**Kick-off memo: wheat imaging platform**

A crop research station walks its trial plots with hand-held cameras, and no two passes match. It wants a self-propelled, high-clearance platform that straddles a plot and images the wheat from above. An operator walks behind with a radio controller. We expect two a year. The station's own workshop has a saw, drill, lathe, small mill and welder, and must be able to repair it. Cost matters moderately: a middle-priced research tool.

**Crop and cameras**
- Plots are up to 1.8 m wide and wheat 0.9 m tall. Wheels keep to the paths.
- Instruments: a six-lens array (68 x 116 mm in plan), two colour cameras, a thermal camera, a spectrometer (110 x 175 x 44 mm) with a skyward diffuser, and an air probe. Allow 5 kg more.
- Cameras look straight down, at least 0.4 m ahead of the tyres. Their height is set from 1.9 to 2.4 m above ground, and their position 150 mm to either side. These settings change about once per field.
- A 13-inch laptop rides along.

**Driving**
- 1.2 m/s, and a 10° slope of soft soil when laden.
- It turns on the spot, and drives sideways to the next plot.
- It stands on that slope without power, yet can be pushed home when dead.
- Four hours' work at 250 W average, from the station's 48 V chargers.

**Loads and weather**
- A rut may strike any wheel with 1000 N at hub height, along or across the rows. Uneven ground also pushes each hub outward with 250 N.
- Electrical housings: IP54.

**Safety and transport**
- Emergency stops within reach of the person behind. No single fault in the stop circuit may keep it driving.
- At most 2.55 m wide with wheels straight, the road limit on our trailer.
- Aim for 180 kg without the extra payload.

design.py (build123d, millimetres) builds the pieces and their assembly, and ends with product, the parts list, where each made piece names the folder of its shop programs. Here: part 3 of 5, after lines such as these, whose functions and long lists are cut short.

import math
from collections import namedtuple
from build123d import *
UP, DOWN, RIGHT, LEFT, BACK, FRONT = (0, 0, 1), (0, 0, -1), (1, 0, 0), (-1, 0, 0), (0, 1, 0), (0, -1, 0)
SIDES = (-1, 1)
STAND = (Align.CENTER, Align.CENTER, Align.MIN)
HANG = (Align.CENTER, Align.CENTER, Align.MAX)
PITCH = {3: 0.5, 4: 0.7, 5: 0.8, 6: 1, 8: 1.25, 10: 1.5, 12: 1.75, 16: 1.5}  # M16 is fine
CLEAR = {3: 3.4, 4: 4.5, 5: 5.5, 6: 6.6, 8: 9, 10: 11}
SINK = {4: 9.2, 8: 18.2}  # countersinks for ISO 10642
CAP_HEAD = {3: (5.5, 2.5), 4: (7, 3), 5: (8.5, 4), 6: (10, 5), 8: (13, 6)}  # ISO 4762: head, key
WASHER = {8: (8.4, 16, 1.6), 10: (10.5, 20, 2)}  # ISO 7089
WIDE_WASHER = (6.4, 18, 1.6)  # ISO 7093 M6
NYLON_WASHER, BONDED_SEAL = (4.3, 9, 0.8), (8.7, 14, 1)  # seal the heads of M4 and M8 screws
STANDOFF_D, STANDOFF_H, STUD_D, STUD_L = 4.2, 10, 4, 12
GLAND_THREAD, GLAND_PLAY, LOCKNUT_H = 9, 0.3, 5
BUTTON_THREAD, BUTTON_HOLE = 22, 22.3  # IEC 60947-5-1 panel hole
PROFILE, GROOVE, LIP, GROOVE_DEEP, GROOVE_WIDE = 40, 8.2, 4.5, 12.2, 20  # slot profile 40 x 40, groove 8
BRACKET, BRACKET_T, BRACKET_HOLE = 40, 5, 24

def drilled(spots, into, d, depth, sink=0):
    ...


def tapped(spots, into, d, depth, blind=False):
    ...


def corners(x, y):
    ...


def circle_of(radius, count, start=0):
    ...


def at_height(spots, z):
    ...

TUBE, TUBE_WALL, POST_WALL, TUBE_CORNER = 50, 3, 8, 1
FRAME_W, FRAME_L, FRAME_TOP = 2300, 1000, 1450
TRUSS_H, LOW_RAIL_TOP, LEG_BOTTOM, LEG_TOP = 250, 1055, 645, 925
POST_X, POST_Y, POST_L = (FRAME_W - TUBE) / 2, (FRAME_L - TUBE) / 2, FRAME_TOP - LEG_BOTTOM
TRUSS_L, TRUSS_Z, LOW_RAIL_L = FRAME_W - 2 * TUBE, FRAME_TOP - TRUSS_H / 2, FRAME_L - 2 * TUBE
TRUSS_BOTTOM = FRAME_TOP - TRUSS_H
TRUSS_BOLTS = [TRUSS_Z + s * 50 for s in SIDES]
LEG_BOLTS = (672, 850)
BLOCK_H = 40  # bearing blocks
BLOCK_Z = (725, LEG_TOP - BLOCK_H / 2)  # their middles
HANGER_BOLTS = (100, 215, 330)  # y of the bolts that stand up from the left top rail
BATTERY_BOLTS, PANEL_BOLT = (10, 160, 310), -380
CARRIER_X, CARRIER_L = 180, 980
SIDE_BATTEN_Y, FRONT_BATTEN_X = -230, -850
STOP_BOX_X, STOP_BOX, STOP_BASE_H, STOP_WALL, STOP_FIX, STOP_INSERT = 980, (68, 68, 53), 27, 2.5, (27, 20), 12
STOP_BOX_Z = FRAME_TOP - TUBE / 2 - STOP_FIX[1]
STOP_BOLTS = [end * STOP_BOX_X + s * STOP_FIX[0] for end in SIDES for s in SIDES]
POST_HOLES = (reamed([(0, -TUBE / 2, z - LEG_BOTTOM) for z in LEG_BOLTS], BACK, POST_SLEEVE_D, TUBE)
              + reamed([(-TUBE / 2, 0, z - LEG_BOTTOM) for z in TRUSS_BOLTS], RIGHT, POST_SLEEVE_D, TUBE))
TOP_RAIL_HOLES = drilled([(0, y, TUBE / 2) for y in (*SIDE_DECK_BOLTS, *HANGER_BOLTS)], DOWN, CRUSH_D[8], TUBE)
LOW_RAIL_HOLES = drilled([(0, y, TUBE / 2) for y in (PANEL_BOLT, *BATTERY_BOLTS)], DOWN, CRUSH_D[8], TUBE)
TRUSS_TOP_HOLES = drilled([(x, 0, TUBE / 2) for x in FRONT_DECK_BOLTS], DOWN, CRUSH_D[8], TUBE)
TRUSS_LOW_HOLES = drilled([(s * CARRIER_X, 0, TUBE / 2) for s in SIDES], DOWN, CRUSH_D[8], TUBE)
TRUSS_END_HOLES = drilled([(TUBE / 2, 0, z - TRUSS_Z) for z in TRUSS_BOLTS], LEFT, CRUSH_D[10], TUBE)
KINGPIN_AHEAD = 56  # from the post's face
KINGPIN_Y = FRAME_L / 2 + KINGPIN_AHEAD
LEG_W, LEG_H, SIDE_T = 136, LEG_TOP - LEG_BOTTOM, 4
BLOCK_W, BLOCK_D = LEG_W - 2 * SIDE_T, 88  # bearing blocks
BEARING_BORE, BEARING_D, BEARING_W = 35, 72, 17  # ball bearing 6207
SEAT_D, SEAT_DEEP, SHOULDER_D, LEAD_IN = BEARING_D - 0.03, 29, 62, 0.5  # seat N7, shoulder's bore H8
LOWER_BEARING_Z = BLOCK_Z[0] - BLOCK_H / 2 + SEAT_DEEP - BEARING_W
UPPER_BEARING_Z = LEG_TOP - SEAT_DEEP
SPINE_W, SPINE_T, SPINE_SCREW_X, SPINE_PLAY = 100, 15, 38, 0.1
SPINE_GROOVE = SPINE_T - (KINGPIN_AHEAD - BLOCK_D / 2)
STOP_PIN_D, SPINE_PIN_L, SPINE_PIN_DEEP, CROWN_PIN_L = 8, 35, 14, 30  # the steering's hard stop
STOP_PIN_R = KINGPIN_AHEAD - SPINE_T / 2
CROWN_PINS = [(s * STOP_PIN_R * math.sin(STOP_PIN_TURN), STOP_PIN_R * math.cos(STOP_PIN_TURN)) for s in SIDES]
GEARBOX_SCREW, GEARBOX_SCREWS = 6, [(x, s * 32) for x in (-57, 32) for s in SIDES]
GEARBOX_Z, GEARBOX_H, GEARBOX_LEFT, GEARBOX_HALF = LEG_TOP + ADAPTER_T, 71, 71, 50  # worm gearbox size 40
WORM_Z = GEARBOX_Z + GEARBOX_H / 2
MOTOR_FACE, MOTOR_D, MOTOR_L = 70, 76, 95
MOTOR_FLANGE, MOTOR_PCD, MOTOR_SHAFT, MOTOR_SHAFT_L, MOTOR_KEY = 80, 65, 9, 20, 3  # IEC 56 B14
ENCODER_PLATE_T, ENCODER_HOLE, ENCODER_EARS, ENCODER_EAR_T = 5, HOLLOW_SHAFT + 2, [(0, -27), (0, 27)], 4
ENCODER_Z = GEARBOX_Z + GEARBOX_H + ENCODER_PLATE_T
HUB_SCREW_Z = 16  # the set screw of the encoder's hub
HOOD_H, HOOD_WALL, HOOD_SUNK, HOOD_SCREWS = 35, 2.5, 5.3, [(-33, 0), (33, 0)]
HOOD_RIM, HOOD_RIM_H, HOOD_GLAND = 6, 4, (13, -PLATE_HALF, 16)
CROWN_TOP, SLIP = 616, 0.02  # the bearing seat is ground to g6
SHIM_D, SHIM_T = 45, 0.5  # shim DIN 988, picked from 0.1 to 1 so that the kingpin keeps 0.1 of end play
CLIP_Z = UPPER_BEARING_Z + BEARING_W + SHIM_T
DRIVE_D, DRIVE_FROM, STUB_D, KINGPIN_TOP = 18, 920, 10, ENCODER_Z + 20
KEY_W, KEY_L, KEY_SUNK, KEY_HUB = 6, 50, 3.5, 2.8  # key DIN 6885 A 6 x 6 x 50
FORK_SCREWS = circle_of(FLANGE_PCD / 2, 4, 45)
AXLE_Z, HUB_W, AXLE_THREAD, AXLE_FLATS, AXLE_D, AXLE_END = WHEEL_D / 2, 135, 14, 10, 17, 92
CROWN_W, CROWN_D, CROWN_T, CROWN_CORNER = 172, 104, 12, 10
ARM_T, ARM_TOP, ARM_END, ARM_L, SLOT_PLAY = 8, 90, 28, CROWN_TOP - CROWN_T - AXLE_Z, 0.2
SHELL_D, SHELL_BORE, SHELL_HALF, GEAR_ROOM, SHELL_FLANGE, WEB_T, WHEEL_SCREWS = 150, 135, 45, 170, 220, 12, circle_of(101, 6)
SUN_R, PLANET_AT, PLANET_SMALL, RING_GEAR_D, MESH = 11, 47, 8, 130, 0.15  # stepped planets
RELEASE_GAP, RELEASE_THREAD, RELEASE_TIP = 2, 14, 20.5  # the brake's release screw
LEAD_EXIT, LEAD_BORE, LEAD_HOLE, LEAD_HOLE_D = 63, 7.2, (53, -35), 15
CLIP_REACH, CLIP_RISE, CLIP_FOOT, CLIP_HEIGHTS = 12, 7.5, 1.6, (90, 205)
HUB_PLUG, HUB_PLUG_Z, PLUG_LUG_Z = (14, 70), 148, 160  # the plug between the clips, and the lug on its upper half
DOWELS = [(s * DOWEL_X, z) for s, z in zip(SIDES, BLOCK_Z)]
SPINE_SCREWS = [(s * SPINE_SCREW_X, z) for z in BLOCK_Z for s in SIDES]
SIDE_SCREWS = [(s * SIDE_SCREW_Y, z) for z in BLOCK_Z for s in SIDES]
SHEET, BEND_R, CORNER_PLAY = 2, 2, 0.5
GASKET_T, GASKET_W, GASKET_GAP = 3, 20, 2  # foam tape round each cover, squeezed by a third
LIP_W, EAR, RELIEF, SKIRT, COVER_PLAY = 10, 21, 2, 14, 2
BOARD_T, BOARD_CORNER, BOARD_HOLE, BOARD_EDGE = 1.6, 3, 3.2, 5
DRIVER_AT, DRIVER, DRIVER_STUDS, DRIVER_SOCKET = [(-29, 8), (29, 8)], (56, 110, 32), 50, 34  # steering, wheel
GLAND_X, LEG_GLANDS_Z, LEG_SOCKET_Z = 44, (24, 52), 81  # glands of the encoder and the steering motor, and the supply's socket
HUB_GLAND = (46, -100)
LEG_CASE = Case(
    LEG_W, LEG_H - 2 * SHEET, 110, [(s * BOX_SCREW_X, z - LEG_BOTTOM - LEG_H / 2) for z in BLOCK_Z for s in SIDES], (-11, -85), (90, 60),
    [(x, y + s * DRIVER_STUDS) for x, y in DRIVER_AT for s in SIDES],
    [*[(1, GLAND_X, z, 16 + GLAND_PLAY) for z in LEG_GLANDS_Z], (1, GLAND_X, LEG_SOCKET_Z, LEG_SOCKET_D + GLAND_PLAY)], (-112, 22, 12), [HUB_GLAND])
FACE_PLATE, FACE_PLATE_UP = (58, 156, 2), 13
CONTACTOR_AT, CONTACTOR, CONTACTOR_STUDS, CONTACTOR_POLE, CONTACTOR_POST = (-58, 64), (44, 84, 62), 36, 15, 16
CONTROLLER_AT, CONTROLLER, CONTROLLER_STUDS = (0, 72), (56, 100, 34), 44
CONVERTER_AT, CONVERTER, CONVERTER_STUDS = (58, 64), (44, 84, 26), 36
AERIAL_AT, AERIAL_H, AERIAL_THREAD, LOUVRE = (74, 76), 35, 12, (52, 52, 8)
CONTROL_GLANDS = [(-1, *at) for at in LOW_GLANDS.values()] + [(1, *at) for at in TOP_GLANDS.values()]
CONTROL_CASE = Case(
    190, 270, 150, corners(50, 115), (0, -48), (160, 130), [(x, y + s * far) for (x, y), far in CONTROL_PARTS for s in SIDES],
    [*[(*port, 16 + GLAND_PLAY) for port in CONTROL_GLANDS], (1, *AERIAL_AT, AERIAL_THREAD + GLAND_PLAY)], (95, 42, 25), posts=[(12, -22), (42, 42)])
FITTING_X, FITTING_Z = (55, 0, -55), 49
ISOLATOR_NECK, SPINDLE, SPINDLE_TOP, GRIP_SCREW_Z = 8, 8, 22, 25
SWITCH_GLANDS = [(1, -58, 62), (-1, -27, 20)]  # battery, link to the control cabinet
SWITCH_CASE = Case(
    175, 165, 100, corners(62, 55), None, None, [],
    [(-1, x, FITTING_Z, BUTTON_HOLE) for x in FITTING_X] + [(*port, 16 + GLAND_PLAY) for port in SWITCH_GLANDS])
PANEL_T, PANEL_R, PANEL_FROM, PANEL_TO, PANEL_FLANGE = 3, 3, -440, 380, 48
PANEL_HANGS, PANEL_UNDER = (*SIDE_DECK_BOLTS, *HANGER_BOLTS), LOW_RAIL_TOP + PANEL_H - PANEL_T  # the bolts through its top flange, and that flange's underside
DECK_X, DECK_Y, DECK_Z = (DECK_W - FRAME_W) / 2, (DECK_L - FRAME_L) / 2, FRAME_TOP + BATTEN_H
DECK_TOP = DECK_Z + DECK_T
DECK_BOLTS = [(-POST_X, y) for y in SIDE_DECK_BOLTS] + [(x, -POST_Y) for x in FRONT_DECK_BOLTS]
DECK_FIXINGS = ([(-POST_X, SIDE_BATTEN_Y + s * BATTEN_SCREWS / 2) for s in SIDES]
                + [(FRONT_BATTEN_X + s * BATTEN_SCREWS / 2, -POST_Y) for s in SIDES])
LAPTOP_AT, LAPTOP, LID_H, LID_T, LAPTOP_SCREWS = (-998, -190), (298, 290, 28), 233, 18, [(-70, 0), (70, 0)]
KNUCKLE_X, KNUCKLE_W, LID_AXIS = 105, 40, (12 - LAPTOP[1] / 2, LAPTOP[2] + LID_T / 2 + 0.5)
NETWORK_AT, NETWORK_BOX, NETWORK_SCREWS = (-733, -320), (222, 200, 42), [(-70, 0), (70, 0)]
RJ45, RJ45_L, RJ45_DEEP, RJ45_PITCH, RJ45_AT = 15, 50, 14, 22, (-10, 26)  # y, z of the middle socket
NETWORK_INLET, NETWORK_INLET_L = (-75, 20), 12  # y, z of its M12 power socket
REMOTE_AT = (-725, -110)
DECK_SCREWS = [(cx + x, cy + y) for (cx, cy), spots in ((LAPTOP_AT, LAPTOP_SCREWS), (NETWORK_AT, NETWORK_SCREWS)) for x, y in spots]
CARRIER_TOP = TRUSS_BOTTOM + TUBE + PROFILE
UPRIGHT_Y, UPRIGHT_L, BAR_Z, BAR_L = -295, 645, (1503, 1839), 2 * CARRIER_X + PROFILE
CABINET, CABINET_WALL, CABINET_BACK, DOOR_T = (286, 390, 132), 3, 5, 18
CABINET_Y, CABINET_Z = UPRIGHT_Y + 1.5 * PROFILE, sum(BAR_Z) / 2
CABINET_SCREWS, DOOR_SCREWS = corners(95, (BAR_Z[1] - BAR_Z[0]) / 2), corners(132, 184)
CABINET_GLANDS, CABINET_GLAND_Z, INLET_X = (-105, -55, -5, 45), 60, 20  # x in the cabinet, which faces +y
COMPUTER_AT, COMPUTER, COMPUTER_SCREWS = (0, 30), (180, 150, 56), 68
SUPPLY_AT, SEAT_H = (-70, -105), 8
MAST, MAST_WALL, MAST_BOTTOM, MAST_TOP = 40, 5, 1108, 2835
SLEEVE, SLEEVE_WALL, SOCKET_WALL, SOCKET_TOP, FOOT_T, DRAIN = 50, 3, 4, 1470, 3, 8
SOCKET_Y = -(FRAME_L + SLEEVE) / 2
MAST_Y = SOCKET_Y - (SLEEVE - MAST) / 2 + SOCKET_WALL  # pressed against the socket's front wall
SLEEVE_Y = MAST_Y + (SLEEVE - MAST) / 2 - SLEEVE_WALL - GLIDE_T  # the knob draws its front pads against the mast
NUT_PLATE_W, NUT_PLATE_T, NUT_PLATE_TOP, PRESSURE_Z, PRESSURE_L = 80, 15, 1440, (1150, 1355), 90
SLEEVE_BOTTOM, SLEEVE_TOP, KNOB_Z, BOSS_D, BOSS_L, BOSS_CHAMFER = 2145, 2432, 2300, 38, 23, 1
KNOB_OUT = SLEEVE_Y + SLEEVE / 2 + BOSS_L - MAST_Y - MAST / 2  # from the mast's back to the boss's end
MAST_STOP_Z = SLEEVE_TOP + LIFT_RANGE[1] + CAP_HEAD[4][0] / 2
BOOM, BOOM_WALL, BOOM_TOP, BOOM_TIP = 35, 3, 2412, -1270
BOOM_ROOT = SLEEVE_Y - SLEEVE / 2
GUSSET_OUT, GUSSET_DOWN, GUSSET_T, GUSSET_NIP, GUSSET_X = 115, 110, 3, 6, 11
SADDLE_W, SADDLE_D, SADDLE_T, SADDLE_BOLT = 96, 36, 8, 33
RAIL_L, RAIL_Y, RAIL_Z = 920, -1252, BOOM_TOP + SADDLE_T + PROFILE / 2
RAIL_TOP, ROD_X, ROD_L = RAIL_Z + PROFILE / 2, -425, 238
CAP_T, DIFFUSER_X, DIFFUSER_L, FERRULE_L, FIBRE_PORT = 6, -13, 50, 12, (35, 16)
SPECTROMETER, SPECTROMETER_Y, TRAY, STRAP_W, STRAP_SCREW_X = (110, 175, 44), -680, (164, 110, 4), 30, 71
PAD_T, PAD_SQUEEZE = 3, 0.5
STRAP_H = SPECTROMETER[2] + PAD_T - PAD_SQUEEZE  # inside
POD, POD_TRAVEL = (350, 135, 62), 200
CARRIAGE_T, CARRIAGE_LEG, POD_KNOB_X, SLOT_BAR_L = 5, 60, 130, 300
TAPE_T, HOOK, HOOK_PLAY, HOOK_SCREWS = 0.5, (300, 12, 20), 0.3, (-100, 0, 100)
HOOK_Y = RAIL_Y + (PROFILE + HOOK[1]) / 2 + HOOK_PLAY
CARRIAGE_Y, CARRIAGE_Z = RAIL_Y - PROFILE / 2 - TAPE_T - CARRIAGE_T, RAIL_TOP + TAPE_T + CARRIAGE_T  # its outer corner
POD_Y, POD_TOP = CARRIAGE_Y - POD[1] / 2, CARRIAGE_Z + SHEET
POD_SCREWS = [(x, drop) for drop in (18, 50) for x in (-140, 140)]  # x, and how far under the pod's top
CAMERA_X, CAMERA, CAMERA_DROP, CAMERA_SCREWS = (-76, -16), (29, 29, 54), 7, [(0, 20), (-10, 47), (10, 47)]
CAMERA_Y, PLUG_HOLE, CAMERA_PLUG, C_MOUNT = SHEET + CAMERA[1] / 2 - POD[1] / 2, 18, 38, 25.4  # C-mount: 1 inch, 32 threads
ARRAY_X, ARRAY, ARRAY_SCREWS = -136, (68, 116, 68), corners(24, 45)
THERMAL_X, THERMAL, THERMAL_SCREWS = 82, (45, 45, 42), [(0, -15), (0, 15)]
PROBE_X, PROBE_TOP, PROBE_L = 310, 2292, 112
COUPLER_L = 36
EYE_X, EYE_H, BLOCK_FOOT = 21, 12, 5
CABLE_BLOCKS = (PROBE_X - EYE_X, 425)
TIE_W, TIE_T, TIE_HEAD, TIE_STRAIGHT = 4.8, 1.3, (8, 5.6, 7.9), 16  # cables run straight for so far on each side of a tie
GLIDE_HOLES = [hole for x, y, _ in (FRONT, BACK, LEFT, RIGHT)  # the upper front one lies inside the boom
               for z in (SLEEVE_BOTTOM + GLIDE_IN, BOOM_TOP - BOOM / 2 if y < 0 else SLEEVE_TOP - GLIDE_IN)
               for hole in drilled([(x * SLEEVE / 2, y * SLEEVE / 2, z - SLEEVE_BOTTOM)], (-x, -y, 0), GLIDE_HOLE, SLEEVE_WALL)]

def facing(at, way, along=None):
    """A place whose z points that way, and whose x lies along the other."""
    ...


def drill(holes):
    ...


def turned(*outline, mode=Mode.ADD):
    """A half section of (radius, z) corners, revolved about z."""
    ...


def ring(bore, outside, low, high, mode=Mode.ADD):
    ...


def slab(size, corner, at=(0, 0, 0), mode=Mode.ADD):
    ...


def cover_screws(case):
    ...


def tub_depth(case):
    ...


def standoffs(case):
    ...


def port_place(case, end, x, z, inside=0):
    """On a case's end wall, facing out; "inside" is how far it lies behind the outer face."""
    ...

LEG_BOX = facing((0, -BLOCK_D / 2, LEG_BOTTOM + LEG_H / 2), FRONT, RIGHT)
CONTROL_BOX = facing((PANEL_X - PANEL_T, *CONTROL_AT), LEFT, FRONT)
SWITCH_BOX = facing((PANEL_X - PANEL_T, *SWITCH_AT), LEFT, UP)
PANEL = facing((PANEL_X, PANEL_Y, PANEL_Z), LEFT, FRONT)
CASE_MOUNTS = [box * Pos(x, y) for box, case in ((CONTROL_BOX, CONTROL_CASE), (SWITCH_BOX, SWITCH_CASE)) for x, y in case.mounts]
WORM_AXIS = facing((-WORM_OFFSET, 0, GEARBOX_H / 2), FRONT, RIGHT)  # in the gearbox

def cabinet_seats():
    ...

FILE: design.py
def make_cabinet_door():
    w, h, _ = CABINET
    with BuildPart() as door:
        slab((w, h, DOOR_T), 8)
        fillet(door.edges().group_by(Axis.Z)[-1], 4)
        slab((w - 2 * CABINET_WALL, h - 2 * CABINET_WALL, DOOR_T - CABINET_WALL), 5, mode=Mode.SUBTRACT)
        with Locations(*DOOR_SCREWS):
            Box(17, 17, DOOR_T - CABINET_WALL, align=STAND)
        screws = at_height(DOOR_SCREWS, DOOR_T)
        drill(drilled(screws, DOWN, CLEAR[5], DOOR_T) + drilled(screws, DOWN, 10, 6))
    return door.part


def make_laptop_base():
    w, d, h = LAPTOP
    with BuildPart() as base:
        slab(LAPTOP, 10)
        slab((w - 30, 110, 2), 4, (0, -40, h - 2), Mode.SUBTRACT)  # keyboard
        slab((70, 48, 1), 3, (0, 75, h - 1), Mode.SUBTRACT)  # touch pad
        with Locations(*[(s * KNUCKLE_X, *LID_AXIS) for s in SIDES]):  # friction hinges
            Box(KNUCKLE_W, LID_T, LID_T, align=HANG)
            Cylinder(LID_T / 2, KNUCKLE_W, rotation=(0, 90, 0))
            Cylinder(3, KNUCKLE_W + 16, rotation=(0, 90, 0))
        drill(tapped(at_height(LAPTOP_SCREWS, 0), UP, 5, 10))
    return base.part


def make_laptop_lid():
    """It turns about x; z points out of its ribbed back."""
    w, half = LAPTOP[0], LID_T / 2
    with BuildPart() as lid:
        Box(w, LID_H, LID_T, align=(Align.CENTER, Align.MIN, Align.CENTER))
        fillet(lid.edges().filter_by(Axis.Z).group_by(Axis.Y)[-1], 8)
        Cylinder(half, w, rotation=(0, 90, 0))
        with BuildSketch(Plane.XY.offset(half)):  # the raised bonnet, with its sunken middle
            Polygon((-85, 14), (85, 14), (85, 135), (55, 205), (-55, 205), (-85, 135), align=None)
            Polygon((-45, 14), (45, 14), (45, 125), (25, 175), (-25, 175), (-45, 125), align=None, mode=Mode.SUBTRACT)
            with Locations(*[(s * 113, 110) for s in SIDES]):
                Rectangle(56, 50)
        extrude(amount=2)
        slab((w - 34, 175, 1.5), 2, (0, LID_H / 2 - 5, -half), Mode.SUBTRACT)  # screen
        with Locations(*[(s * KNUCKLE_X, 0) for s in SIDES]):
            Box(KNUCKLE_W + 0.2, LID_T + 2, 2 * LID_T, mode=Mode.SUBTRACT)
            Cylinder(3, KNUCKLE_W + 16, rotation=(0, 90, 0), mode=Mode.SUBTRACT)
        add(make_laptop_aerial_cover(), mode=Mode.SUBTRACT)
    return lid.part


def make_laptop_aerial_cover():
    half, foot = LAPTOP[0] / 2, LID_H - 19
    with BuildPart() as cover:
        with BuildSketch():
            Polygon((24 - half, foot), (half - 24, foot), (half - 14, LID_H), (14 - half, LID_H), align=None)
        extrude(amount=LID_T / 2, both=True)
        with BuildSketch(Plane.YZ):  # its dovetail
            Polygon((foot, -2), (foot, 2), (foot - 6, 5), (foot - 6, -5), align=None)
        extrude(amount=half - 40, both=True)
    return cover.part


def make_network_box():
    with BuildPart() as box:
        slab(NETWORK_BOX, 10)
        fillet(box.edges().group_by(Axis.Z)[-1], 4)
        with Locations((NETWORK_BOX[0] / 2, *RJ45_AT)), GridLocations(0, RJ45_PITCH, 1, 5):
            Box(2 * RJ45_DEEP, RJ45, RJ45, mode=Mode.SUBTRACT)
        with Locations(facing((NETWORK_BOX[0] / 2, *NETWORK_INLET), RIGHT)):
            Cylinder(7, NETWORK_INLET_L, align=STAND)
        drill(tapped(at_height(NETWORK_SCREWS, 0), UP, 5, 10))
    return box.part


def make_remote():
    with BuildPart() as remote:
        slab((170, 100, 24), 22)
        fillet(remote.edges().group_by(Axis.Z)[-1], 6)
        with Locations(*[(s * 50, 0, 24) for s in SIDES]):  # sticks
            Cylinder(16, 2, align=STAND)
            Cylinder(4, 14, align=STAND)
    return remote.part


# ================================================================ bought pieces: sensors
def make_spectrometer():
    w, d, h = SPECTROMETER
    with BuildPart() as case:
        with BuildSketch(Plane.XZ.offset(-d / 2)):
            RectangleRounded(w, h, 4, align=(Align.CENTER, Align.MIN))
        extrude(amount=d - 3)
    return case.part


def make_spectrometer_front():
    w, d, h = SPECTROMETER
    with BuildPart() as front:
        with BuildSketch(Plane.XZ.offset(d / 2 - 3)):
            RectangleRounded(w, h, 4, align=(Align.CENTER, Align.MIN))
        extrude(amount=3)
        with Locations(facing((FIBRE_PORT[0], -d / 2, h / 2), FRONT)):  # SMA 905
            Cylinder(5, FIBRE_PORT[1], align=STAND)
    return front.part


def make_diffuser():
    with BuildPart() as diffuser:
        turned((0, -FERRULE_L), (3, -FERRULE_L), (3, 0), (5, 0), (5, 6), (4, 6), (4, DIFFUSER_L - 16), (5.5, DIFFUSER_L - 16), (5.5, DIFFUSER_L), (0, DIFFUSER_L))
    return diffuser.part


def make_camera():
    """Hangs from z = 0, with its plug on top; its fixing face looks to -y."""
    w, d, h = CAMERA
    with BuildPart() as camera:
        slab((w, d, -h), 2)
        with Locations((0, 2)):
            Cylinder(6.5, 18, align=STAND)
            with Locations((0, 0, 18)):
                Cylinder(8, CAMERA_PLUG - 18, align=STAND)
        ring(0, C_MOUNT, -h, 6 - h, Mode.SUBTRACT)
        drill(tapped([(x, -d / 2, CAMERA_DROP - drop) for x, drop in CAMERA_SCREWS], BACK, 3, 5))
    return camera.part


def make_lens():
    """16 mm lens, C-mount."""
    with BuildPart() as lens:
        turned((0, 4), (C_MOUNT / 2, 4), (C_MOUNT / 2, 0), (14, 0), (14, -4), (22, -4), (22, -16), (23.5, -16), (23.5, -28), (22, -28), (22, -40), (24, -40), (24, -60), (21, -60), (17, -52), (0, -54))
    return lens.part

def make_array():
    """Six cameras in one case, each behind its own filter."""
    with BuildPart() as array:
        slab((ARRAY[0], ARRAY[1], -ARRAY[2]), 5)
        with Locations((0, 0, -ARRAY[2])), GridLocations(34, 36, 2, 3):
            Cylinder(15, 24, align=HANG)
            with Locations((0, 0, -24)):
                Cylinder(12, 4, align=STAND, mode=Mode.SUBTRACT)
        drill(tapped(at_height(ARRAY_SCREWS, 0), DOWN, 4, 8))
    return array.part


def make_thermal_camera():
    with BuildPart() as camera:
        slab((THERMAL[0], THERMAL[1], -THERMAL[2]), 4)
        turned((0, -THERMAL[2]), (0, -THERMAL[2] - 13), (13, -THERMAL[2] - 13), (14, -THERMAL[2] - 16), (17, -THERMAL[2] - 16), (17, -THERMAL[2]))
        drill(tapped(at_height(THERMAL_SCREWS, 0), DOWN, 4, 8))
    return camera.part


def make_probe_grip():
    with BuildPart() as grip:
        turned((0, 0), (0, -62), (13, -62), (16, -52), (16, -4), (13, 0))
    return grip.part


def make_probe_tip():
    with BuildPart() as tip:
        ring(0, 20, -PROBE_L, -62)
        for z in (-70, -86, 6 - PROBE_L):
            ring(20, 26, z - 6, z)
    return tip.part


def make_cable_block():
    """Sits under the rail; ties pass through its two eyes."""
    with BuildPart() as block:
        slab((60, 26, BLOCK_FOOT), 4)
        with Locations(*[(s * EYE_X, 0, BLOCK_FOOT) for s in SIDES]):
            Box(12, 20, EYE_H - BLOCK_FOOT, align=STAND)
            Box(12, 12, 4, align=STAND, mode=Mode.SUBTRACT)
        drill(drilled([(0, 0, 0)], UP, CLEAR[8], BLOCK_FOOT))
    return block.part


def make_cable_tie(loop, apart=0):
    """Drawn tight round its cables, which run along z; its tail is cut flush."""
    with BuildPart() as tie:
        with BuildSketch():
            SlotCenterToCenter(apart, loop + 2 * TIE_T)
            SlotCenterToCenter(apart, loop, mode=Mode.SUBTRACT)
        extrude(amount=TIE_W / 2, both=True)
        with Locations((0, -(loop + TIE_T + TIE_HEAD[1]) / 2)):
            Box(*TIE_HEAD)
    return tie.part


def make_network_plug():
    """RJ45 plug in its boot; its tip lies on z = 0."""
    with BuildPart() as plug:
        slab((RJ45, RJ45, 24), 2)
        turned((0, 24), (6.5, 24), (4, RJ45_L), (0, RJ45_L))
    return plug.part


def make_coupler():
    """The two leads that it joins are drawn as one that runs through"""
    with BuildPart() as coupler:
        turned((0, -COUPLER_L / 2), (5, -COUPLER_L / 2), (9, 6 - COUPLER_L / 2), (9, COUPLER_L / 2 - 6), (5, COUPLER_L / 2), (0, COUPLER_L / 2))
        ring(16, 18, -0.5, 0.5, Mode.SUBTRACT)
        Cylinder(2.4, COUPLER_L, mode=Mode.SUBTRACT)
    return coupler.part


def make_strap_pad():
    """At its free thickness: the strap squeezes it by a sixth."""
    with BuildPart() as pad:
        Box(SPECTROMETER[0] - 10, STRAP_W, PAD_T, align=HANG)
    return pad.part


def make_glide_tape():
    """Lines the carriage's inner corner, which is the origin; it is punched for the knobs' studs and the pod's screws."""
    with BuildPart() as tape:
        with BuildSketch(Plane.YZ):
            Rectangle(PROFILE, TAPE_T, align=(Align.MIN, Align.MAX))
            Rectangle(TAPE_T, PROFILE - 4, align=(Align.MIN, Align.MAX))
        extrude(amount=POD[0] / 2 - 2, both=True)
        drill(drilled([(s * POD_KNOB_X, TAPE_T + PROFILE / 2, 0) for s in SIDES], DOWN, CLEAR[8] + 1, TAPE_T))
        drill(drilled([(x, 0, SHEET + CARRIAGE_T - drop) for x, drop in POD_SCREWS[:2]], BACK, SINK[4] + 1, TAPE_T))
    return tape.part


# ================================================================ where every copy stands
LEGS = [Pos(x, y) * Rot(0, 0, 180 * (y > 0)) for x, y in corners(POST_X, KINGPIN_Y)]  # front left, front right, rear left, rear right
GEARBOX = Pos(0, 0, GEARBOX_Z)
WORM, MOTOR = GEARBOX * WORM_AXIS, GEARBOX * WORM_AXIS * Pos(0, 0, MOTOR_FACE)
HUB = facing((0, 0, AXLE_Z), RIGHT, DOWN)
FORK_SIDE = HUB_W / 2 + ARM_T
CABINET_BOX = facing((0, CABINET_Y, CABINET_Z), BACK, LEFT)
POD_BOX = Pos(0, POD_Y, POD_TOP)
LAPTOP_LID = facing((LAPTOP_AT[0], LAPTOP_AT[1] + LID_AXIS[0], DECK_TOP + LID_AXIS[1]), FRONT, RIGHT)
BATTERY_SEAT = Pos(-POST_X, 0, LOW_RAIL_TOP - TUBE)
SPECTROMETER_SEAT = Pos(0, SPECTROMETER_Y, BOOM_TOP + TRAY[2])
STAND_BRACKETS = [facing((s * CARRIER_X, UPRIGHT_Y - PROFILE / 2, CARRIER_TOP), UP, FRONT) for s in SIDES]
ROD_BRACKET = Pos(ROD_X + PROFILE / 2, RAIL_Y, RAIL_TOP)
STOP_X = POD[0] / 2 + POD_TRAVEL + CAP_HEAD[8][0] / 2
RAIL_BOTTOM, MAST_BACK, NUT_PLATE_Y = RAIL_Z - PROFILE / 2, MAST_Y + MAST / 2, TUBE - FRAME_L / 2
TRUSS_JOINTS = [(x, y, z) for x, y in corners(1, POST_Y) for z in TRUSS_BOLTS]
CARRIER_JOINTS = corners(CARRIER_X, POST_Y)
BAR_JOINTS = [(s * CARRIER_X, z) for z in BAR_Z for s in SIDES]


def on_legs(*places):
    return [leg * place for leg in LEGS for place in places]


def within(box, spots, z=0):
    return [box * Pos(x, y, z) for x, y in spots]


def in_groove(face, outward, along):
    """A slot nut under that point of a profile's face."""
    return facing(face, outward, along) * Pos(0, 0, -LIP)


def bracket_nuts(bracket):
    return [bracket * in_groove((BRACKET_HOLE, 0, 0), UP, RIGHT), bracket * in_groove((0, 0, BRACKET_HOLE), RIGHT, UP)]


def bracket_screws(bracket):
    return [bracket * Pos(BRACKET_HOLE, 0, BRACKET_T), bracket * facing((BRACKET_T, 0, BRACKET_HOLE), RIGHT)]


def case_sides(box, case):
    return [box * facing((s * case.w / 2, 0, 0), (-s, 0, 0), (0, -s, 0)) for s in SIDES]


def vents(box, case):
    return [side * facing((*case.vent[:2], 0), DOWN, RIGHT) for side in case_sides(box, case)]


def lip_nuts(box, case):
    return within(box, cover_screws(case), tub_depth(case) - SHEET)


def lip_screws(box, case):
    return within(box, cover_screws(case), case.d)


def reliefs(box, case):
    return within(box, corners((case.w - LIP_W) / 2, case.h / 2 - EAR - RELIEF / 2), tub_depth(case))


def behind(places, wall):
    """The nuts of glands and panel fittings."""
    return [place * Pos(0, 0, -wall) * Rot(180, 0, 0) for place in places]


LEG_PORTS = [LEG_BOX * port_place(LEG_CASE, 1, GLAND_X, z) for z in LEG_GLANDS_Z] + [LEG_BOX * facing((*HUB_GLAND, 0), DOWN, RIGHT)]
LEG_SOCKET = LEG_BOX * port_place(LEG_CASE, 1, GLAND_X, LEG_SOCKET_Z)
*FORK_CLIPS, PLUG_LUG = [facing((HUB_W / 2, CLIP_REACH, AXLE_Z + z), LEFT, BACK) for z in (*CLIP_HEIGHTS, PLUG_LUG_Z)]
HOOD_PORT = Pos(0, 0, ENCODER_Z) * facing(HOOD_GLAND, FRONT, RIGHT)
CONTROL_PORTS = [CONTROL_BOX * port_place(CONTROL_CASE, *port) for port in CONTROL_GLANDS]
SWITCH_PORTS = [SWITCH_BOX * port_place(SWITCH_CASE, *port) for port in SWITCH_GLANDS]
FITTINGS = [SWITCH_BOX * port_place(SWITCH_CASE, -1, x, FITTING_Z) for x in FITTING_X]
AERIAL = CONTROL_BOX * port_place(CONTROL_CASE, 1, *AERIAL_AT)
STOP_BOXES = [facing((s * STOP_BOX_X, FRAME_L / 2, STOP_BOX_Z), BACK, LEFT) for s in SIDES]
STOP_BUTTONS = [box * Pos(0, 0, STOP_BOX[2]) for box in STOP_BOXES]
STOP_PORTS = [box * facing((s * STOP_BOX[0] / 2, 0, STOP_BASE_H / 2), (s, 0, 0), UP) for box in STOP_BOXES for s in (1, -1)]  # from left to right
LIFT_KNOB = facing((0, MAST_BACK + KNOB_OUT, KNOB_Z), BACK)
CABINET_PORTS = [CABINET_BOX * facing((x, CABINET[1] / 2, CABINET_GLAND_Z), BACK, RIGHT) for x in CABINET_GLANDS]
CABINET_INLET = CABINET_BOX * facing((INLET_X, -CABINET[1] / 2, CABINET_GLAND_Z), FRONT, RIGHT)
BEARINGS = on_legs(Pos(0, 0, LOWER_BEARING_Z), Pos(0, 0, UPPER_BEARING_Z))
NETWORK_SOCKET = facing((NETWORK_AT[0] + NETWORK_BOX[0] / 2 - RJ45_DEEP, NETWORK_AT[1] + RJ45_AT[0], DECK_TOP + RJ45_AT[1]), RIGHT, BACK)
COUPLER = facing((59, -1258, 2235), (1, 0, 1))
FRONT_TIES = [facing(at, way, RIGHT) for at, way in (((-1198, -420, 1038), (2, -8, 6)), ((-1176, -490, 1100), (3, -5, 8)), ((-1132, -528, 1228), (4, -1, 9)))]
LEFT_TIES = [facing((-212, -1198, 2238), (0, -6, 8), RIGHT)]
RIGHT_TIES = [facing((11, -1282, 2278), (1, -2, 12), RIGHT), facing((15, -1289, 2326), (1, -2, 12), RIGHT)]
CAMERAS = [POD_BOX * Pos(x, CAMERA_Y, -CAMERA_DROP) for x in CAMERA_X]

PLACES = {
    # frame
    "Post": on_legs(Pos(0, KINGPIN_AHEAD + TUBE / 2, LEG_BOTTOM)),
    "Left top rail": [Pos(-POST_X, 0, FRAME_TOP - TUBE / 2)],
    "Right top rail": [Pos(POST_X, 0, FRAME_TOP - TUBE / 2)],
    "Left low rail": [Pos(-POST_X, 0, LOW_RAIL_TOP - TUBE / 2)],
    "Right low rail": [Pos(POST_X, 0, LOW_RAIL_TOP - TUBE / 2)],
    "Front top rail": [Pos(0, -POST_Y, FRAME_TOP - TUBE / 2)],
    "Rear top rail": [Pos(0, POST_Y, FRAME_TOP - TUBE / 2)],
    "Truss low rail": [Pos(0, s * POST_Y, TRUSS_BOTTOM + TUBE / 2) for s in SIDES],
    "Truss end": [Pos(x, y, TRUSS_Z) * Rot(0, 0, 180 * (x < 0)) for x, y in corners((TRUSS_L - TUBE) / 2, POST_Y)],
    "Truss washer": [facing((s * FRAME_W / 2, y, z), (s, 0, 0)) for s, y, z in TRUSS_JOINTS],
    "Truss bolt": [facing((s * (FRAME_W / 2 + WASHER[10][2]), y, z), (s, 0, 0)) for s, y, z in TRUSS_JOINTS],
    "Truss nut washer": [facing((s * (TRUSS_L / 2 - TUBE), y, z), (-s, 0, 0)) for s, y, z in TRUSS_JOINTS],
    "Truss nut": [facing((s * (TRUSS_L / 2 - TUBE - WASHER[10][2]), y, z), (-s, 0, 0)) for s, y, z in TRUSS_JOINTS],
    # steering
    "Spine": on_legs(facing((0, KINGPIN_AHEAD, LEG_BOTTOM), FRONT, UP)),
    "Block dowel": on_legs(*[facing((x, KINGPIN_AHEAD, z), FRONT) for x, z in DOWELS]),
    "Leg dowel": on_legs(*[facing((0, KINGPIN_AHEAD - SPINE_T + SPINE_GROOVE, z), BACK) for z in BLOCK_Z]),
    "Spine stop pin": on_legs(facing((0, STOP_PIN_R, LEG_BOTTOM + SPINE_PIN_DEEP), DOWN)),
    "Post washer": on_legs(*[facing((0, KINGPIN_AHEAD + TUBE, z), BACK) for z in LEG_BOLTS]),
    "Post bolt": on_legs(*[facing((0, KINGPIN_AHEAD + TUBE + WASHER[10][2], z), BACK) for z in LEG_BOLTS]),
    "Bearing block": on_legs(Pos(0, 0, BLOCK_Z[0] + BLOCK_H / 2) * Rot(0, 180, 0), Pos(0, 0, BLOCK_Z[1] - BLOCK_H / 2)),
    "Spine screw": on_legs(*[facing((x, KINGPIN_AHEAD, z), BACK) for x, z in SPINE_SCREWS]),
    "Side plate": on_legs(*[facing((x, 0, LEG_BOTTOM), RIGHT, BACK) for x in (-LEG_W / 2, BLOCK_W / 2)]),
    "Side screw": on_legs(*[facing((s * LEG_W / 2, y, z), (s, 0, 0)) for s in SIDES for y, z in SIDE_SCREWS]),
    "Bearing outer ring": BEARINGS,
    "Bearing inner ring": BEARINGS,
    "Bearing spacer": on_legs(Pos(0, 0, LOWER_BEARING_Z + BEARING_W)),
    "Shaft seal": on_legs(Pos(0, 0, BLOCK_Z[0] - BLOCK_H / 2 + LEAD_IN)),
    "Rain seal": on_legs(facing((0, 0, BLOCK_Z[0] + BLOCK_H / 2), DOWN)),
    "Kingpin": on_legs(Pos(0, 0, CROWN_TOP)),
    "Shim": on_legs(Pos(0, 0, CLIP_Z - SHIM_T)),
    "Circlip": on_legs(Pos(0, 0, CLIP_Z)),
    "Key": on_legs(facing((DRIVE_D / 2 - KEY_SUNK, 0, WORM_Z), RIGHT, UP)),
    "Gearbox adapter": on_legs(Pos(0, 0, LEG_TOP)),
    "Gearbox case": on_legs(GEARBOX),
    "Worm wheel": on_legs(GEARBOX),
    "Slip clutch": on_legs(GEARBOX),
    "Worm": on_legs(WORM),
    "Encoder plate": on_legs(Pos(0, 0, GEARBOX_Z + GEARBOX_H)),
    "Gearbox screw": on_legs(*within(Pos(), GEARBOX_SCREWS, ENCODER_Z)),
    "Steering motor case": on_legs(MOTOR),
    "Steering stator": on_legs(MOTOR),
    "Steering rotor": on_legs(MOTOR),
    "Motor screw": on_legs(*within(MOTOR, circle_of(MOTOR_PCD / 2, 4, 45), MOTOR_L - 2)),
    "Encoder": on_legs(Pos(0, 0, ENCODER_Z)),
    "Encoder disc": on_legs(Pos(0, 0, ENCODER_Z)),
    "Encoder set screw": on_legs(facing((STUB_D / 2 + 3, 0, ENCODER_Z + HUB_SCREW_Z), RIGHT)),
    "Encoder screw": on_legs(*within(Pos(), ENCODER_EARS, ENCODER_Z + ENCODER_EAR_T)),
    "Encoder hood": on_legs(Pos(0, 0, ENCODER_Z)),
    "Hood cord": on_legs(Pos(0, 0, ENCODER_Z)),
    "Hood gland": on_legs(HOOD_PORT),
    "Hood gland nut": on_legs(*behind([HOOD_PORT], HOOD_WALL)),
    "Hood washer": on_legs(*within(Pos(), HOOD_SCREWS, ENCODER_Z + HOOD_H - HOOD_SUNK)),
    "Hood screw": on_legs(*within(Pos(), HOOD_SCREWS, ENCODER_Z + HOOD_H - HOOD_SUNK + NYLON_WASHER[2])),
    # fork and wheel
    "Fork crown": on_legs(Pos(0, 0, CROWN_TOP - CROWN_T)),
    "Crown stop pin": on_legs(*within(Pos(), CROWN_PINS, CROWN_TOP - CROWN_T)),
    "Lead bush": on_legs(Pos(*LEAD_HOLE, CROWN_TOP)),
    "Fork arm": on_legs(*[facing((x, 0, AXLE_Z), RIGHT, BACK) for x in (-FORK_SIDE, HUB_W / 2)]),
    "Fork screw": on_legs(*[facing((x, y, CROWN_TOP - CROWN_T), DOWN) for x, y in FORK_SCREWS]),
    "Hub axle": on_legs(HUB),
    "Hub planet": on_legs(*within(HUB, circle_of(PLANET_AT, 3))),
    "Hub stator": on_legs(HUB),
    "Hub winding": on_legs(HUB),
    "Hub Hall board": on_legs(HUB),
    "Hub brake": on_legs(HUB),
    "Brake release screw": on_legs(HUB * facing((0, 0, -AXLE_END - RELEASE_GAP), DOWN)),
    "Release switch": on_legs(HUB),
    "Hub rotor": on_legs(HUB),
    "Hub ring gear": on_legs(HUB),
    "Hub shell": on_legs(HUB),
    "Hub cover": on_legs(HUB),
    "Hub bearing": on_legs(HUB * Pos(0, 0, -57), HUB * Pos(0, 0, 47)),
    "Rim": on_legs(HUB),
    "Tyre": on_legs(HUB),
    "Wheel screw": on_legs(*within(HUB, WHEEL_SCREWS, WEB_T / 2)),
    "Axle nut": on_legs(*[facing((s * FORK_SIDE, 0, AXLE_Z), (s, 0, 0)) for s in SIDES]),
    "Fork clip": on_legs(*FORK_CLIPS),
    "Clip screw": on_legs(*[clip * Pos(0, 0, CLIP_FOOT) for clip in (*FORK_CLIPS, PLUG_LUG)]),
    "Hub plug": on_legs(Pos(HUB_W / 2 - CLIP_RISE, 0, AXLE_Z + HUB_PLUG_Z)),
    # leg boxes
    "Leg case": on_legs(LEG_BOX),
    "Leg side": on_legs(*case_sides(LEG_BOX, LEG_CASE)),
    "Leg lip nut": on_legs(*lip_nuts(LEG_BOX, LEG_CASE)),
    "Leg sealant": on_legs(*reliefs(LEG_BOX, LEG_CASE)),
    "Leg stud": on_legs(*within(LEG_BOX, LEG_CASE.studs)),
    "Leg standoff": on_legs(*within(LEG_BOX, standoffs(LEG_CASE))),
    "Leg case screw": on_legs(*within(LEG_BOX, LEG_CASE.mounts, SHEET)),
    "Motor driver": on_legs(*within(LEG_BOX, DRIVER_AT, SHEET)),
    "Driver nut": on_legs(*within(LEG_BOX, LEG_CASE.studs, SHEET + 3)),
    "Leg board": on_legs(LEG_BOX * Pos(*LEG_CASE.board_at, STANDOFF_H)),
    "Leg board screw": on_legs(*within(LEG_BOX, standoffs(LEG_CASE), STANDOFF_H + BOARD_T)),
    "Leg gland": on_legs(*LEG_PORTS),
    "Leg gland nut": on_legs(*behind(LEG_PORTS, SHEET)),
    "Leg socket": on_legs(LEG_SOCKET),
    "Leg socket nut": on_legs(*behind([LEG_SOCKET], SHEET)),
    "Leg plug": on_legs(LEG_SOCKET),
    "Leg vent": on_legs(*vents(LEG_BOX, LEG_CASE)),
    "Leg vent nut": on_legs(*behind(vents(LEG_BOX, LEG_CASE), SHEET)),
    "Leg cover": on_legs(LEG_BOX),
    "Leg gasket": on_legs(LEG_BOX),
    "Leg cover screw": on_legs(*lip_screws(LEG_BOX, LEG_CASE)),
    "Face plate": on_legs(LEG_BOX * Pos(0, FACE_PLATE_UP, LEG_CASE.d)),
    # side cabinets and battery
    "Panel": [PANEL],
    "Panel nut": behind(CASE_MOUNTS, PANEL_T),
    "Panel shim": [Pos(-POST_X, y, PANEL_UNDER + PANEL_T) for y in PANEL_HANGS],
    "Hanger bolt": [facing((-POST_X, y, PANEL_UNDER), DOWN) for y in HANGER_BOLTS],
    "Hanger washer": [Pos(-POST_X, y, FRAME_TOP) for y in HANGER_BOLTS],
    "Hanger nut": [Pos(-POST_X, y, FRAME_TOP + WASHER[8][2]) for y in HANGER_BOLTS],
    "Battery": [BATTERY_SEAT],
    "Battery bolt": [Pos(-POST_X, y, LOW_RAIL_TOP + PANEL_T) for y in BATTERY_BOLTS],
    "Panel bolt": [Pos(-POST_X, PANEL_BOLT, LOW_RAIL_TOP + PANEL_T)],
    "Panel lock nut": [facing((-POST_X, PANEL_BOLT, LOW_RAIL_TOP - TUBE), DOWN)],
    "Control case": [CONTROL_BOX],
    "Switch case": [SWITCH_BOX],
    "Control side": case_sides(CONTROL_BOX, CONTROL_CASE),
    "Switch side": case_sides(SWITCH_BOX, SWITCH_CASE),
    "Case screw": [mount * Pos(0, 0, SHEET) for mount in CASE_MOUNTS],
    "Control lip nut": lip_nuts(CONTROL_BOX, CONTROL_CASE),
    "Switch lip nut": lip_nuts(SWITCH_BOX, SWITCH_CASE),
    "Control sealant": reliefs(CONTROL_BOX, CONTROL_CASE),
    "Switch sealant": reliefs(SWITCH_BOX, SWITCH_CASE),
    "Control stud": within(CONTROL_BOX, CONTROL_CASE.studs),
    "Control standoff": within(CONTROL_BOX, standoffs(CONTROL_CASE)),
    "Contactor": within(CONTROL_BOX, [CONTACTOR_AT], SHEET),
    "Vehicle controller": within(CONTROL_BOX, [CONTROLLER_AT], SHEET),
    "Control converter": within(CONTROL_BOX, [CONVERTER_AT], SHEET),
    "Control nut": within(CONTROL_BOX, CONTROL_CASE.studs, SHEET + 3),
    "Power board": within(CONTROL_BOX, [CONTROL_CASE.board_at], STANDOFF_H),
    "Power board screw": within(CONTROL_BOX, standoffs(CONTROL_CASE), STANDOFF_H + BOARD_T),
    "Control gland": CONTROL_PORTS,
    "Control gland nut": behind(CONTROL_PORTS, SHEET),
    "Control vent": vents(CONTROL_BOX, CONTROL_CASE),
    "Control vent nut": behind(vents(CONTROL_BOX, CONTROL_CASE), SHEET),
    "Aerial": [AERIAL],
    "Aerial nut": behind([AERIAL], SHEET),
    "Switch gland": SWITCH_PORTS,
    "Switch gland nut": behind(SWITCH_PORTS, SHEET),
    "Isolator": FITTINGS[:1],
    "Isolator nut": FITTINGS[:1],
    "Isolator grip": FITTINGS[:1],
    "Grip screw": [FITTINGS[0] * Pos(0, 0, GRIP_SCREW_Z)],
    "Fuse holder": FITTINGS[1:2],
    "Charge socket": FITTINGS[2:],
    "Fitting nut": behind(FITTINGS[1:], SHEET),
    "Control cover": [CONTROL_BOX],
    "Switch cover": [SWITCH_BOX],
    "Control gasket": [CONTROL_BOX],
    "Switch gasket": [SWITCH_BOX],
    "Control cover screw": lip_screws(CONTROL_BOX, CONTROL_CASE),
    "Switch cover screw": lip_screws(SWITCH_BOX, SWITCH_CASE),
    # stop stations
    "Stop box": STOP_BOXES,
    "Stop box lid": STOP_BOXES,
    "Stop button": STOP_BUTTONS,
    "Stop button head": STOP_BUTTONS,
    "Stop gland": STOP_PORTS[:3],
    "Stop blank": STOP_PORTS[3:],
    "Stop box screw": [facing((x, FRAME_L / 2 - TUBE, FRAME_TOP - TUBE / 2), FRONT) for x in STOP_BOLTS],
    # deck
    "Batten": [Pos(-POST_X, SIDE_BATTEN_Y, FRAME_TOP) * Rot(0, 0, 90), Pos(FRONT_BATTEN_X, -POST_Y, FRAME_TOP)],
    "Deck": [Pos(DECK_X, DECK_Y, DECK_Z)],
    "Deck bolt": within(Pos(), DECK_BOLTS, DECK_Z),
    "Deck nut": [facing((x, y, PANEL_UNDER if x == -POST_X else FRAME_TOP - TUBE), DOWN) for x, y in DECK_BOLTS],
    "Batten washer": within(Pos(), DECK_FIXINGS, DECK_TOP),
    "Batten screw": within(Pos(), DECK_FIXINGS, DECK_TOP + WIDE_WASHER[2]),
    "Laptop base": [Pos(*LAPTOP_AT, DECK_TOP)],
    "Laptop lid": [LAPTOP_LID],
    "Laptop aerial cover": [LAPTOP_LID],
    "Network box": [Pos(*NETWORK_AT, DECK_TOP)],
    "Network plug": [NETWORK_SOCKET],
    "Deck screw": [facing((x, y, DECK_Z), DOWN) for x, y in DECK_SCREWS],
    "Remote control": [Pos(*REMOTE_AT, DECK_TOP)],
    # mast cabinet
    "Carrier": [Pos(s * CARRIER_X, 0, CARRIER_TOP - PROFILE / 2) for s in SIDES],
    "Carrier washer": within(Pos(), CARRIER_JOINTS, CARRIER_TOP),
    "Carrier bolt": [facing((x, y, TRUSS_BOTTOM), DOWN) for x, y in CARRIER_JOINTS],
    "Carrier nut": within(Pos(), CARRIER_JOINTS, CARRIER_TOP + WASHER[8][2]),
    "Upright": [Pos(s * CARRIER_X, UPRIGHT_Y, CARRIER_TOP) for s in SIDES],
    "Upright screw": [facing((s * CARRIER_X, UPRIGHT_Y, CARRIER_TOP - PROFILE), DOWN) for s in SIDES],
    "Stand bracket": STAND_BRACKETS,
    "Stand slot nut": [nut for bracket in STAND_BRACKETS for nut in bracket_nuts(bracket)],
    "Stand screw": [screw for bracket in STAND_BRACKETS for screw in bracket_screws(bracket)],
    "Cabinet bar": [Pos(0, UPRIGHT_Y + PROFILE, z) for z in BAR_Z],
    "Bar slot nut": [in_groove((x, UPRIGHT_Y + PROFILE / 2, z), FRONT, (-x, 0, 0)) for x, z in BAR_JOINTS],
    "Bar screw": [facing((x, UPRIGHT_Y - PROFILE / 2, z), FRONT) for x, z in BAR_JOINTS],
    "Cabinet": [CABINET_BOX],
    "Cabinet slot nut": [CABINET_BOX * in_groove((x, y, 0), UP, (-x, 0, 0)) for x, y in CABINET_SCREWS],
    "Cabinet seal": within(CABINET_BOX, CABINET_SCREWS, CABINET_BACK),
    "Cabinet screw": within(CABINET_BOX, CABINET_SCREWS, CABINET_BACK + BONDED_SEAL[2]),
    "Camera computer": within(CABINET_BOX, [COMPUTER_AT], CABINET_BACK + SEAT_H),
    "Sensor converter": within(CABINET_BOX, [SUPPLY_AT], CABINET_BACK + SEAT_H),
    "Module screw": within(CABINET_BOX, cabinet_seats(), CABINET_BACK + SEAT_H + 3),
    "Cabinet gland": CABINET_PORTS,
    "Cabinet gland nut": behind(CABINET_PORTS, CABINET_WALL),
    "Inlet gland": [CABINET_INLET],
    "Inlet gland nut": behind([CABINET_INLET], CABINET_WALL),
    "Cabinet door": [CABINET_BOX * Pos(0, 0, CABINET[2])],
    "Door screw": within(CABINET_BOX, DOOR_SCREWS, CABINET[2] + DOOR_T - 6),
    # mast and boom
    "Mast socket": [Pos(0, SOCKET_Y, MAST_BOTTOM)],
    "Socket foot": [Pos(0, SOCKET_Y, MAST_BOTTOM - FOOT_T)],
    "Nut plate": [Pos(0, NUT_PLATE_Y, MAST_BOTTOM)],
    "Mast buffer": [Pos(0, MAST_Y, SOCKET_TOP)],
    "Mast": [Pos(0, MAST_Y, MAST_BOTTOM)],
    "Pressure screw": [facing((0, MAST_BACK + PRESSURE_L, z), BACK) for z in PRESSURE_Z],
    "Pressure nut": [facing((0, NUT_PLATE_Y + NUT_PLATE_T, z), BACK) for z in PRESSURE_Z],
    "Mast stop screw": [facing((0, MAST_BACK, MAST_STOP_Z), BACK)],
    "Sleeve": [Pos(0, SLEEVE_Y, SLEEVE_BOTTOM)],
    "Slide pad": [Pos(0, SLEEVE_Y, SLEEVE_BOTTOM) * facing(hole.at, -Vector(hole.into)) * Pos(0, 0, -SLEEVE_WALL) for hole in GLIDE_HOLES],
    "Knob boss": [facing((0, SLEEVE_Y + SLEEVE / 2, KNOB_Z), BACK)],
    "Lift shoe": [facing((0, MAST_BACK, KNOB_Z), BACK)],
    "Lift knob bush": [LIFT_KNOB],
    "Lift knob body": [LIFT_KNOB],
    "Lift knob": [LIFT_KNOB],
    "Boom": [Pos(0, BOOM_ROOT, BOOM_TOP - BOOM / 2)],
    "Gusset": [facing((s * GUSSET_X - GUSSET_T / 2, BOOM_ROOT, BOOM_TOP - BOOM), RIGHT, FRONT) for s in SIDES],
    "Saddle": [Pos(0, RAIL_Y, BOOM_TOP)],
    "Tray": [Pos(0, SPECTROMETER_Y, BOOM_TOP)],
    "Spectrometer": [SPECTROMETER_SEAT],
    "Spectrometer front": [SPECTROMETER_SEAT],
    "Strap": [SPECTROMETER_SEAT],
    "Strap pad": [SPECTROMETER_SEAT * Pos(0, 0, STRAP_H)],
    "Strap screw": within(SPECTROMETER_SEAT, [(s * STRAP_SCREW_X, 0) for s in SIDES], SHEET),
    "Cross rail": [Pos(0, RAIL_Y, RAIL_Z)],
    "Under slot nut": [in_groove((x, RAIL_Y, RAIL_BOTTOM), DOWN, RIGHT) for x in (-SADDLE_BOLT, SADDLE_BOLT, *CABLE_BLOCKS)],

    "Saddle washer": [facing((s * SADDLE_BOLT, RAIL_Y, BOOM_TOP), DOWN) for s in SIDES],
    "Saddle screw": [facing((s * SADDLE_BOLT, RAIL_Y, BOOM_TOP - WASHER[8][2]), DOWN) for s in SIDES],
    "Block screw": [facing((x, RAIL_Y, RAIL_BOTTOM - BLOCK_FOOT), DOWN) for x in CABLE_BLOCKS],
    "Cable block": [facing((x, RAIL_Y, RAIL_BOTTOM), DOWN, RIGHT) for x in CABLE_BLOCKS],
    "Sensor rod": [Pos(ROD_X, RAIL_Y, RAIL_TOP)],
    "Rod screw": [facing((ROD_X, RAIL_Y, RAIL_BOTTOM), DOWN)],
    "Rod bracket": [ROD_BRACKET],
    "Rod slot nut": bracket_nuts(ROD_BRACKET),
    "Rod bracket screw": bracket_screws(ROD_BRACKET),
    "Rod cap": [Pos(ROD_X, RAIL_Y, RAIL_TOP + ROD_L)],
    "Rod cap screw": [Pos(ROD_X, RAIL_Y, RAIL_TOP + ROD_L + CAP_T)],
    "Diffuser": [Pos(ROD_X + DIFFUSER_X, RAIL_Y, RAIL_TOP + ROD_L + CAP_T)],
    "Stop slot nut": [in_groove((STOP_X, RAIL_Y, RAIL_TOP), UP, RIGHT)],
    "Pod stop screw": [Pos(STOP_X, RAIL_Y, RAIL_TOP)],
    "Probe": [Pos(PROBE_X, RAIL_Y, PROBE_TOP)],
    "Probe tip": [Pos(PROBE_X, RAIL_Y, PROBE_TOP)],
    # pod
    "Carriage": [Pos(0, CARRIAGE_Y, CARRIAGE_Z)],
    "Glide tape": [Pos(0, CARRIAGE_Y + CARRIAGE_T, CARRIAGE_Z - CARRIAGE_T)],
    "Carriage hook": [Pos(0, HOOK_Y, CARRIAGE_Z - CARRIAGE_T)],
    "Hook screw": [Pos(x, HOOK_Y, CARRIAGE_Z) for x in HOOK_SCREWS],
    "Pod slot bar": [in_groove((0, RAIL_Y, RAIL_TOP), UP, RIGHT)],
    "Pod knob": [Pos(s * POD_KNOB_X, RAIL_Y, CARRIAGE_Z) for s in SIDES],
    "Pod housing": [POD_BOX],
    "Pod nut": [facing((x, CARRIAGE_Y - SHEET, POD_TOP - drop), FRONT) for x, drop in POD_SCREWS],
    "Pod screw": [facing((x, CARRIAGE_Y + CARRIAGE_T, POD_TOP - drop), BACK) for x, drop in POD_SCREWS],
    "Colour camera": CAMERAS,
    "Lens": [camera * Pos(0, 0, -CAMERA[2]) for camera in CAMERAS],
    "Camera screw": [POD_BOX * facing((cx + x, -POD[1] / 2, -drop), FRONT) for cx in CAMERA_X for x, drop in CAMERA_SCREWS],
    "Multispectral array": [POD_BOX * Pos(ARRAY_X, 0, -SHEET)],
    "Thermal camera": [POD_BOX * Pos(THERMAL_X, 0, -SHEET)],
    "Lead coupler": [COUPLER],
    "Leg cable tie": FRONT_TIES,
    "Sensor cable tie": LEFT_TIES + RIGHT_TIES,
    "Sensor screw": within(POD_BOX * Pos(ARRAY_X, 0), ARRAY_SCREWS) + within(POD_BOX * Pos(THERMAL_X, 0), THERMAL_SCREWS),
}
SLEEVED = {"Large crush sleeve": {"Truss end": TRUSS_END_HOLES},
           "Small crush sleeve": {"Left top rail": TOP_RAIL_HOLES, "Left low rail": LOW_RAIL_HOLES, "Front top rail": TRUSS_TOP_HOLES, "Truss low rail": TRUSS_LOW_HOLES}}
SLEEVES_IN = {}  # each tube's copy, and the sleeves that are welded into it
for kind, tubes in SLEEVED.items():
    PLACES[kind] = []
    for name, holes in tubes.items():
        for n, place in enumerate(PLACES[name], 1):
            SLEEVES_IN[f"{name}-{n}"] = [f"{kind}-{len(PLACES[kind]) + k + 1}" for k in range(len(holes))]
            PLACES[kind] += [place * facing(hole.at, hole.into) for hole in holes]
PLACES["Post sleeve"] = [post * facing(hole.at, hole.into) for post in PLACES["Post"] for hole in POST_HOLES]


def placed(name, piece):
    return [place * piece for place in PLACES[name]]


# ================================================================ what each piece is
ALLOY, SHEET_ALLOY, PROFILE_ALLOY, FORK_STEEL = "aluminium 6061-T6", "aluminium 5052-H32", "aluminium 6063-T6", "structural steel S355"
BARE, ANODISED, CREAM, GREY = "aluminium", "aluminium", "#e6eadb paint", "#dde2de paint"
BEARING = "ball bearing 6207-2RS, 35 x 72 x 17"
WORM_GEARBOX = "worm gearbox size 40, 60:1, 45 N m at 600 rpm, input IEC 56 B14, hollow shaft 18, with slip clutch set to 60 N m"
STEERING_MOTOR = "brushless motor 48 V 300 W, 1.4 N m, flange IEC 56 B14, with Hall sensors and a sealed rear shaft end with 4 mm hexagon socket"
ENCODER = "absolute kit encoder 4096 counts, 5 V, hub 10"
HUB_MOTOR = "hub motor 48 V 250 W with planetary gearbox 22.5:1, Hall sensors, winding thermistor and spring brake 2 N m with monitored hand release"
WHEEL = "cast wheel 17 x 1.60 with tyre 2.50-17"
STOP = "emergency stop station 68 x 68, latching red mushroom 40, 2 NC, 10 A, IP65"
LIFT_KNOB_NAME = "clamping star knob 63 with captive clamp screw and index pin 8, sprung with 15 to 25 N, M16 x 1.5, without rest position"
ISOLATOR = "battery isolator switch, 2-pole, 60 V 40 A, 22 mm neck, with grip"
LAPTOP_NAME = "rugged laptop 13 inch with its own battery"
SPECTROMETER_NAME = "fibre spectrometer 5 V 2 W, USB"
PROBE = "air temperature probe 5 V on its lead"


def made(folder, material, finish):
    return {"folder": folder, "material": material, "finish": finish}


def standard(name):
    return {"bought": name}


def thread(male, d, pitch, start, end):
    return {"male": male, "d": d, "pitch": pitch, "from": list(start), "to": list(end)}


def unit(name, finish, grams, material="plastic", holes=()):
    threads = [thread(False, h.d, PITCH[h.d], h.at, Vector(h.at) + Vector(h.into) * h.depth) for h in holes]
    return {"bought": name, "finish": finish, "grams": grams, "material": material} | ({"threads": threads} if threads else {})


def with_thread(entry, more):
    return entry | {"threads": [*entry.get("threads", []), more]}


def gland(d, finish):
    return wall_part(f"cable gland M{d} x 1.5, nylon, IP68", finish, round(d * d / 35), d)


def locknut(d):
    return with_thread(unit(f"locknut M{d} x 1.5, nylon", "grey plastic", 2, "PA6"), thread(False, d, 1.5, (0, 0, 0), (0, 0, LOCKNUT_H)))


def wall_part(name, finish, grams, d):
    return with_thread(unit(name, finish, grams, "PA6"), thread(True, d, 1.5, (0, 0, 0), (0, 0, -GLAND_THREAD)))


def fitting(name, grams):
    return with_thread(unit(name, "black plastic", grams), thread(True, BUTTON_THREAD, 1.5, (0, 0, 0), (0, 0, -12)))


def foam_tape(case):
    length = 2 * (case.w + case.h - 2 * GASKET_W)
    return unit(f"self-adhesive EPDM foam tape {GASKET_W} x {GASKET_T}, {length} long", "black foam", round(length / 110, 1), "foam")


def hardened_pin(d, length):
    return unit(f"hardened dowel pin {d} m6 x {length}, steel, ISO 8734", "steel", round(d * d * length / 162), "hardened steel")


def knob(d, size, stud, grams):
    return with_thread(unit(f"star knob {d}, M{size}x{stud} stud, DIN 6336", "black plastic", grams), thread(True, size, PITCH[size], (0, 0, 0), (0, 0, -stud)))


SLOT_NUT = with_thread(unit("T-slot nut for profile, slot 8, M8, drop-in with ball, steel", "zinc steel", 12.6, "mild steel"),
                       thread(False, 8, PITCH[8], (0, 0, 1.2), (0, 0, -6.4)))
SEALANT = unit("neutral-cure silicone sealant, one dab", "light grey rubber", 0.1, "silicone")
CABLE_TIE = unit("UV-stabilised white nylon cable tie, 4.8 wide and 160 long", "white plastic", 0.7, "PA6")
CORNER_BRACKET = unit("corner bracket 40 x 40 for profile, slot 8", "aluminium", 45, "aluminium")

PIECES = {
    # frame
    "Post": made("post", ALLOY, BARE),
    "Left top rail": made("left_top_rail", ALLOY, BARE),
    "Right top rail": made("right_top_rail", ALLOY, BARE),
    "Left low rail": made("left_low_rail", ALLOY, BARE),
    "Right low rail": made("right_low_rail", ALLOY, BARE),
    "Front top rail": made("front_top_rail", ALLOY, BARE),
    "Rear top rail": made("rear_top_rail", ALLOY, BARE),
    "Truss low rail": made("truss_low_rail", ALLOY, BARE),
    "Truss end": made("truss_end", ALLOY, BARE),
    "Large crush sleeve": made("large_crush_sleeve", ALLOY, BARE),
    "Small crush sleeve": made("small_crush_sleeve", ALLOY, BARE),
    "Post sleeve": made("post_sleeve", ALLOY, BARE),
    "Truss washer": standard("ISO7089 M10"),
    "Truss bolt": standard("ISO4017 M10x120"),
    "Truss nut washer": standard("ISO7089 M10"),
    "Truss nut": standard("ISO7040 M10"),
    # steering
    "Spine": made("spine", ALLOY, BARE),
    "Block dowel": standard("ISO2338 6x20"),
    "Leg dowel": standard("ISO2338 8x20"),
    "Spine stop pin": hardened_pin(STOP_PIN_D, SPINE_PIN_L),
    "Post washer": standard("ISO7089 M10"),
    "Post bolt": standard("ISO4017 M10x65"),
    "Bearing block": made("bearing_block", ALLOY, BARE),
    "Spine screw": standard("ISO4762 M8x25"),
    "Side plate": made("side_plate", SHEET_ALLOY, BARE),
    "Side screw": standard("ISO7380 M6x16"),
    "Bearing outer ring": unit(BEARING, "steel", 190, "bearing steel"),
    "Bearing inner ring": unit(BEARING, "steel", 95, "bearing steel"),
    "Bearing spacer": made("bearing_spacer", ALLOY, ANODISED),
    "Shaft seal": unit("shaft seal DIN 3760 A 42 x 72 x 8, NBR", "black rubber", 28, "rubber NBR"),
    "Rain seal": unit("shaft seal DIN 3760 A 45 x 62 x 8, NBR", "black rubber", 25, "rubber NBR"),
    "Kingpin": made("kingpin", "alloy steel 42CrMo4", "zinc steel"),
    "Shim": unit("shim ring DIN 988 35 x 45 x 0.5", "steel", 2.5, "spring steel"),
    "Circlip": unit("shaft circlip DIN 471 35 x 1.5, groove 33 x 1.6", "blackened steel", 4, "spring steel") | {"flexible": True},
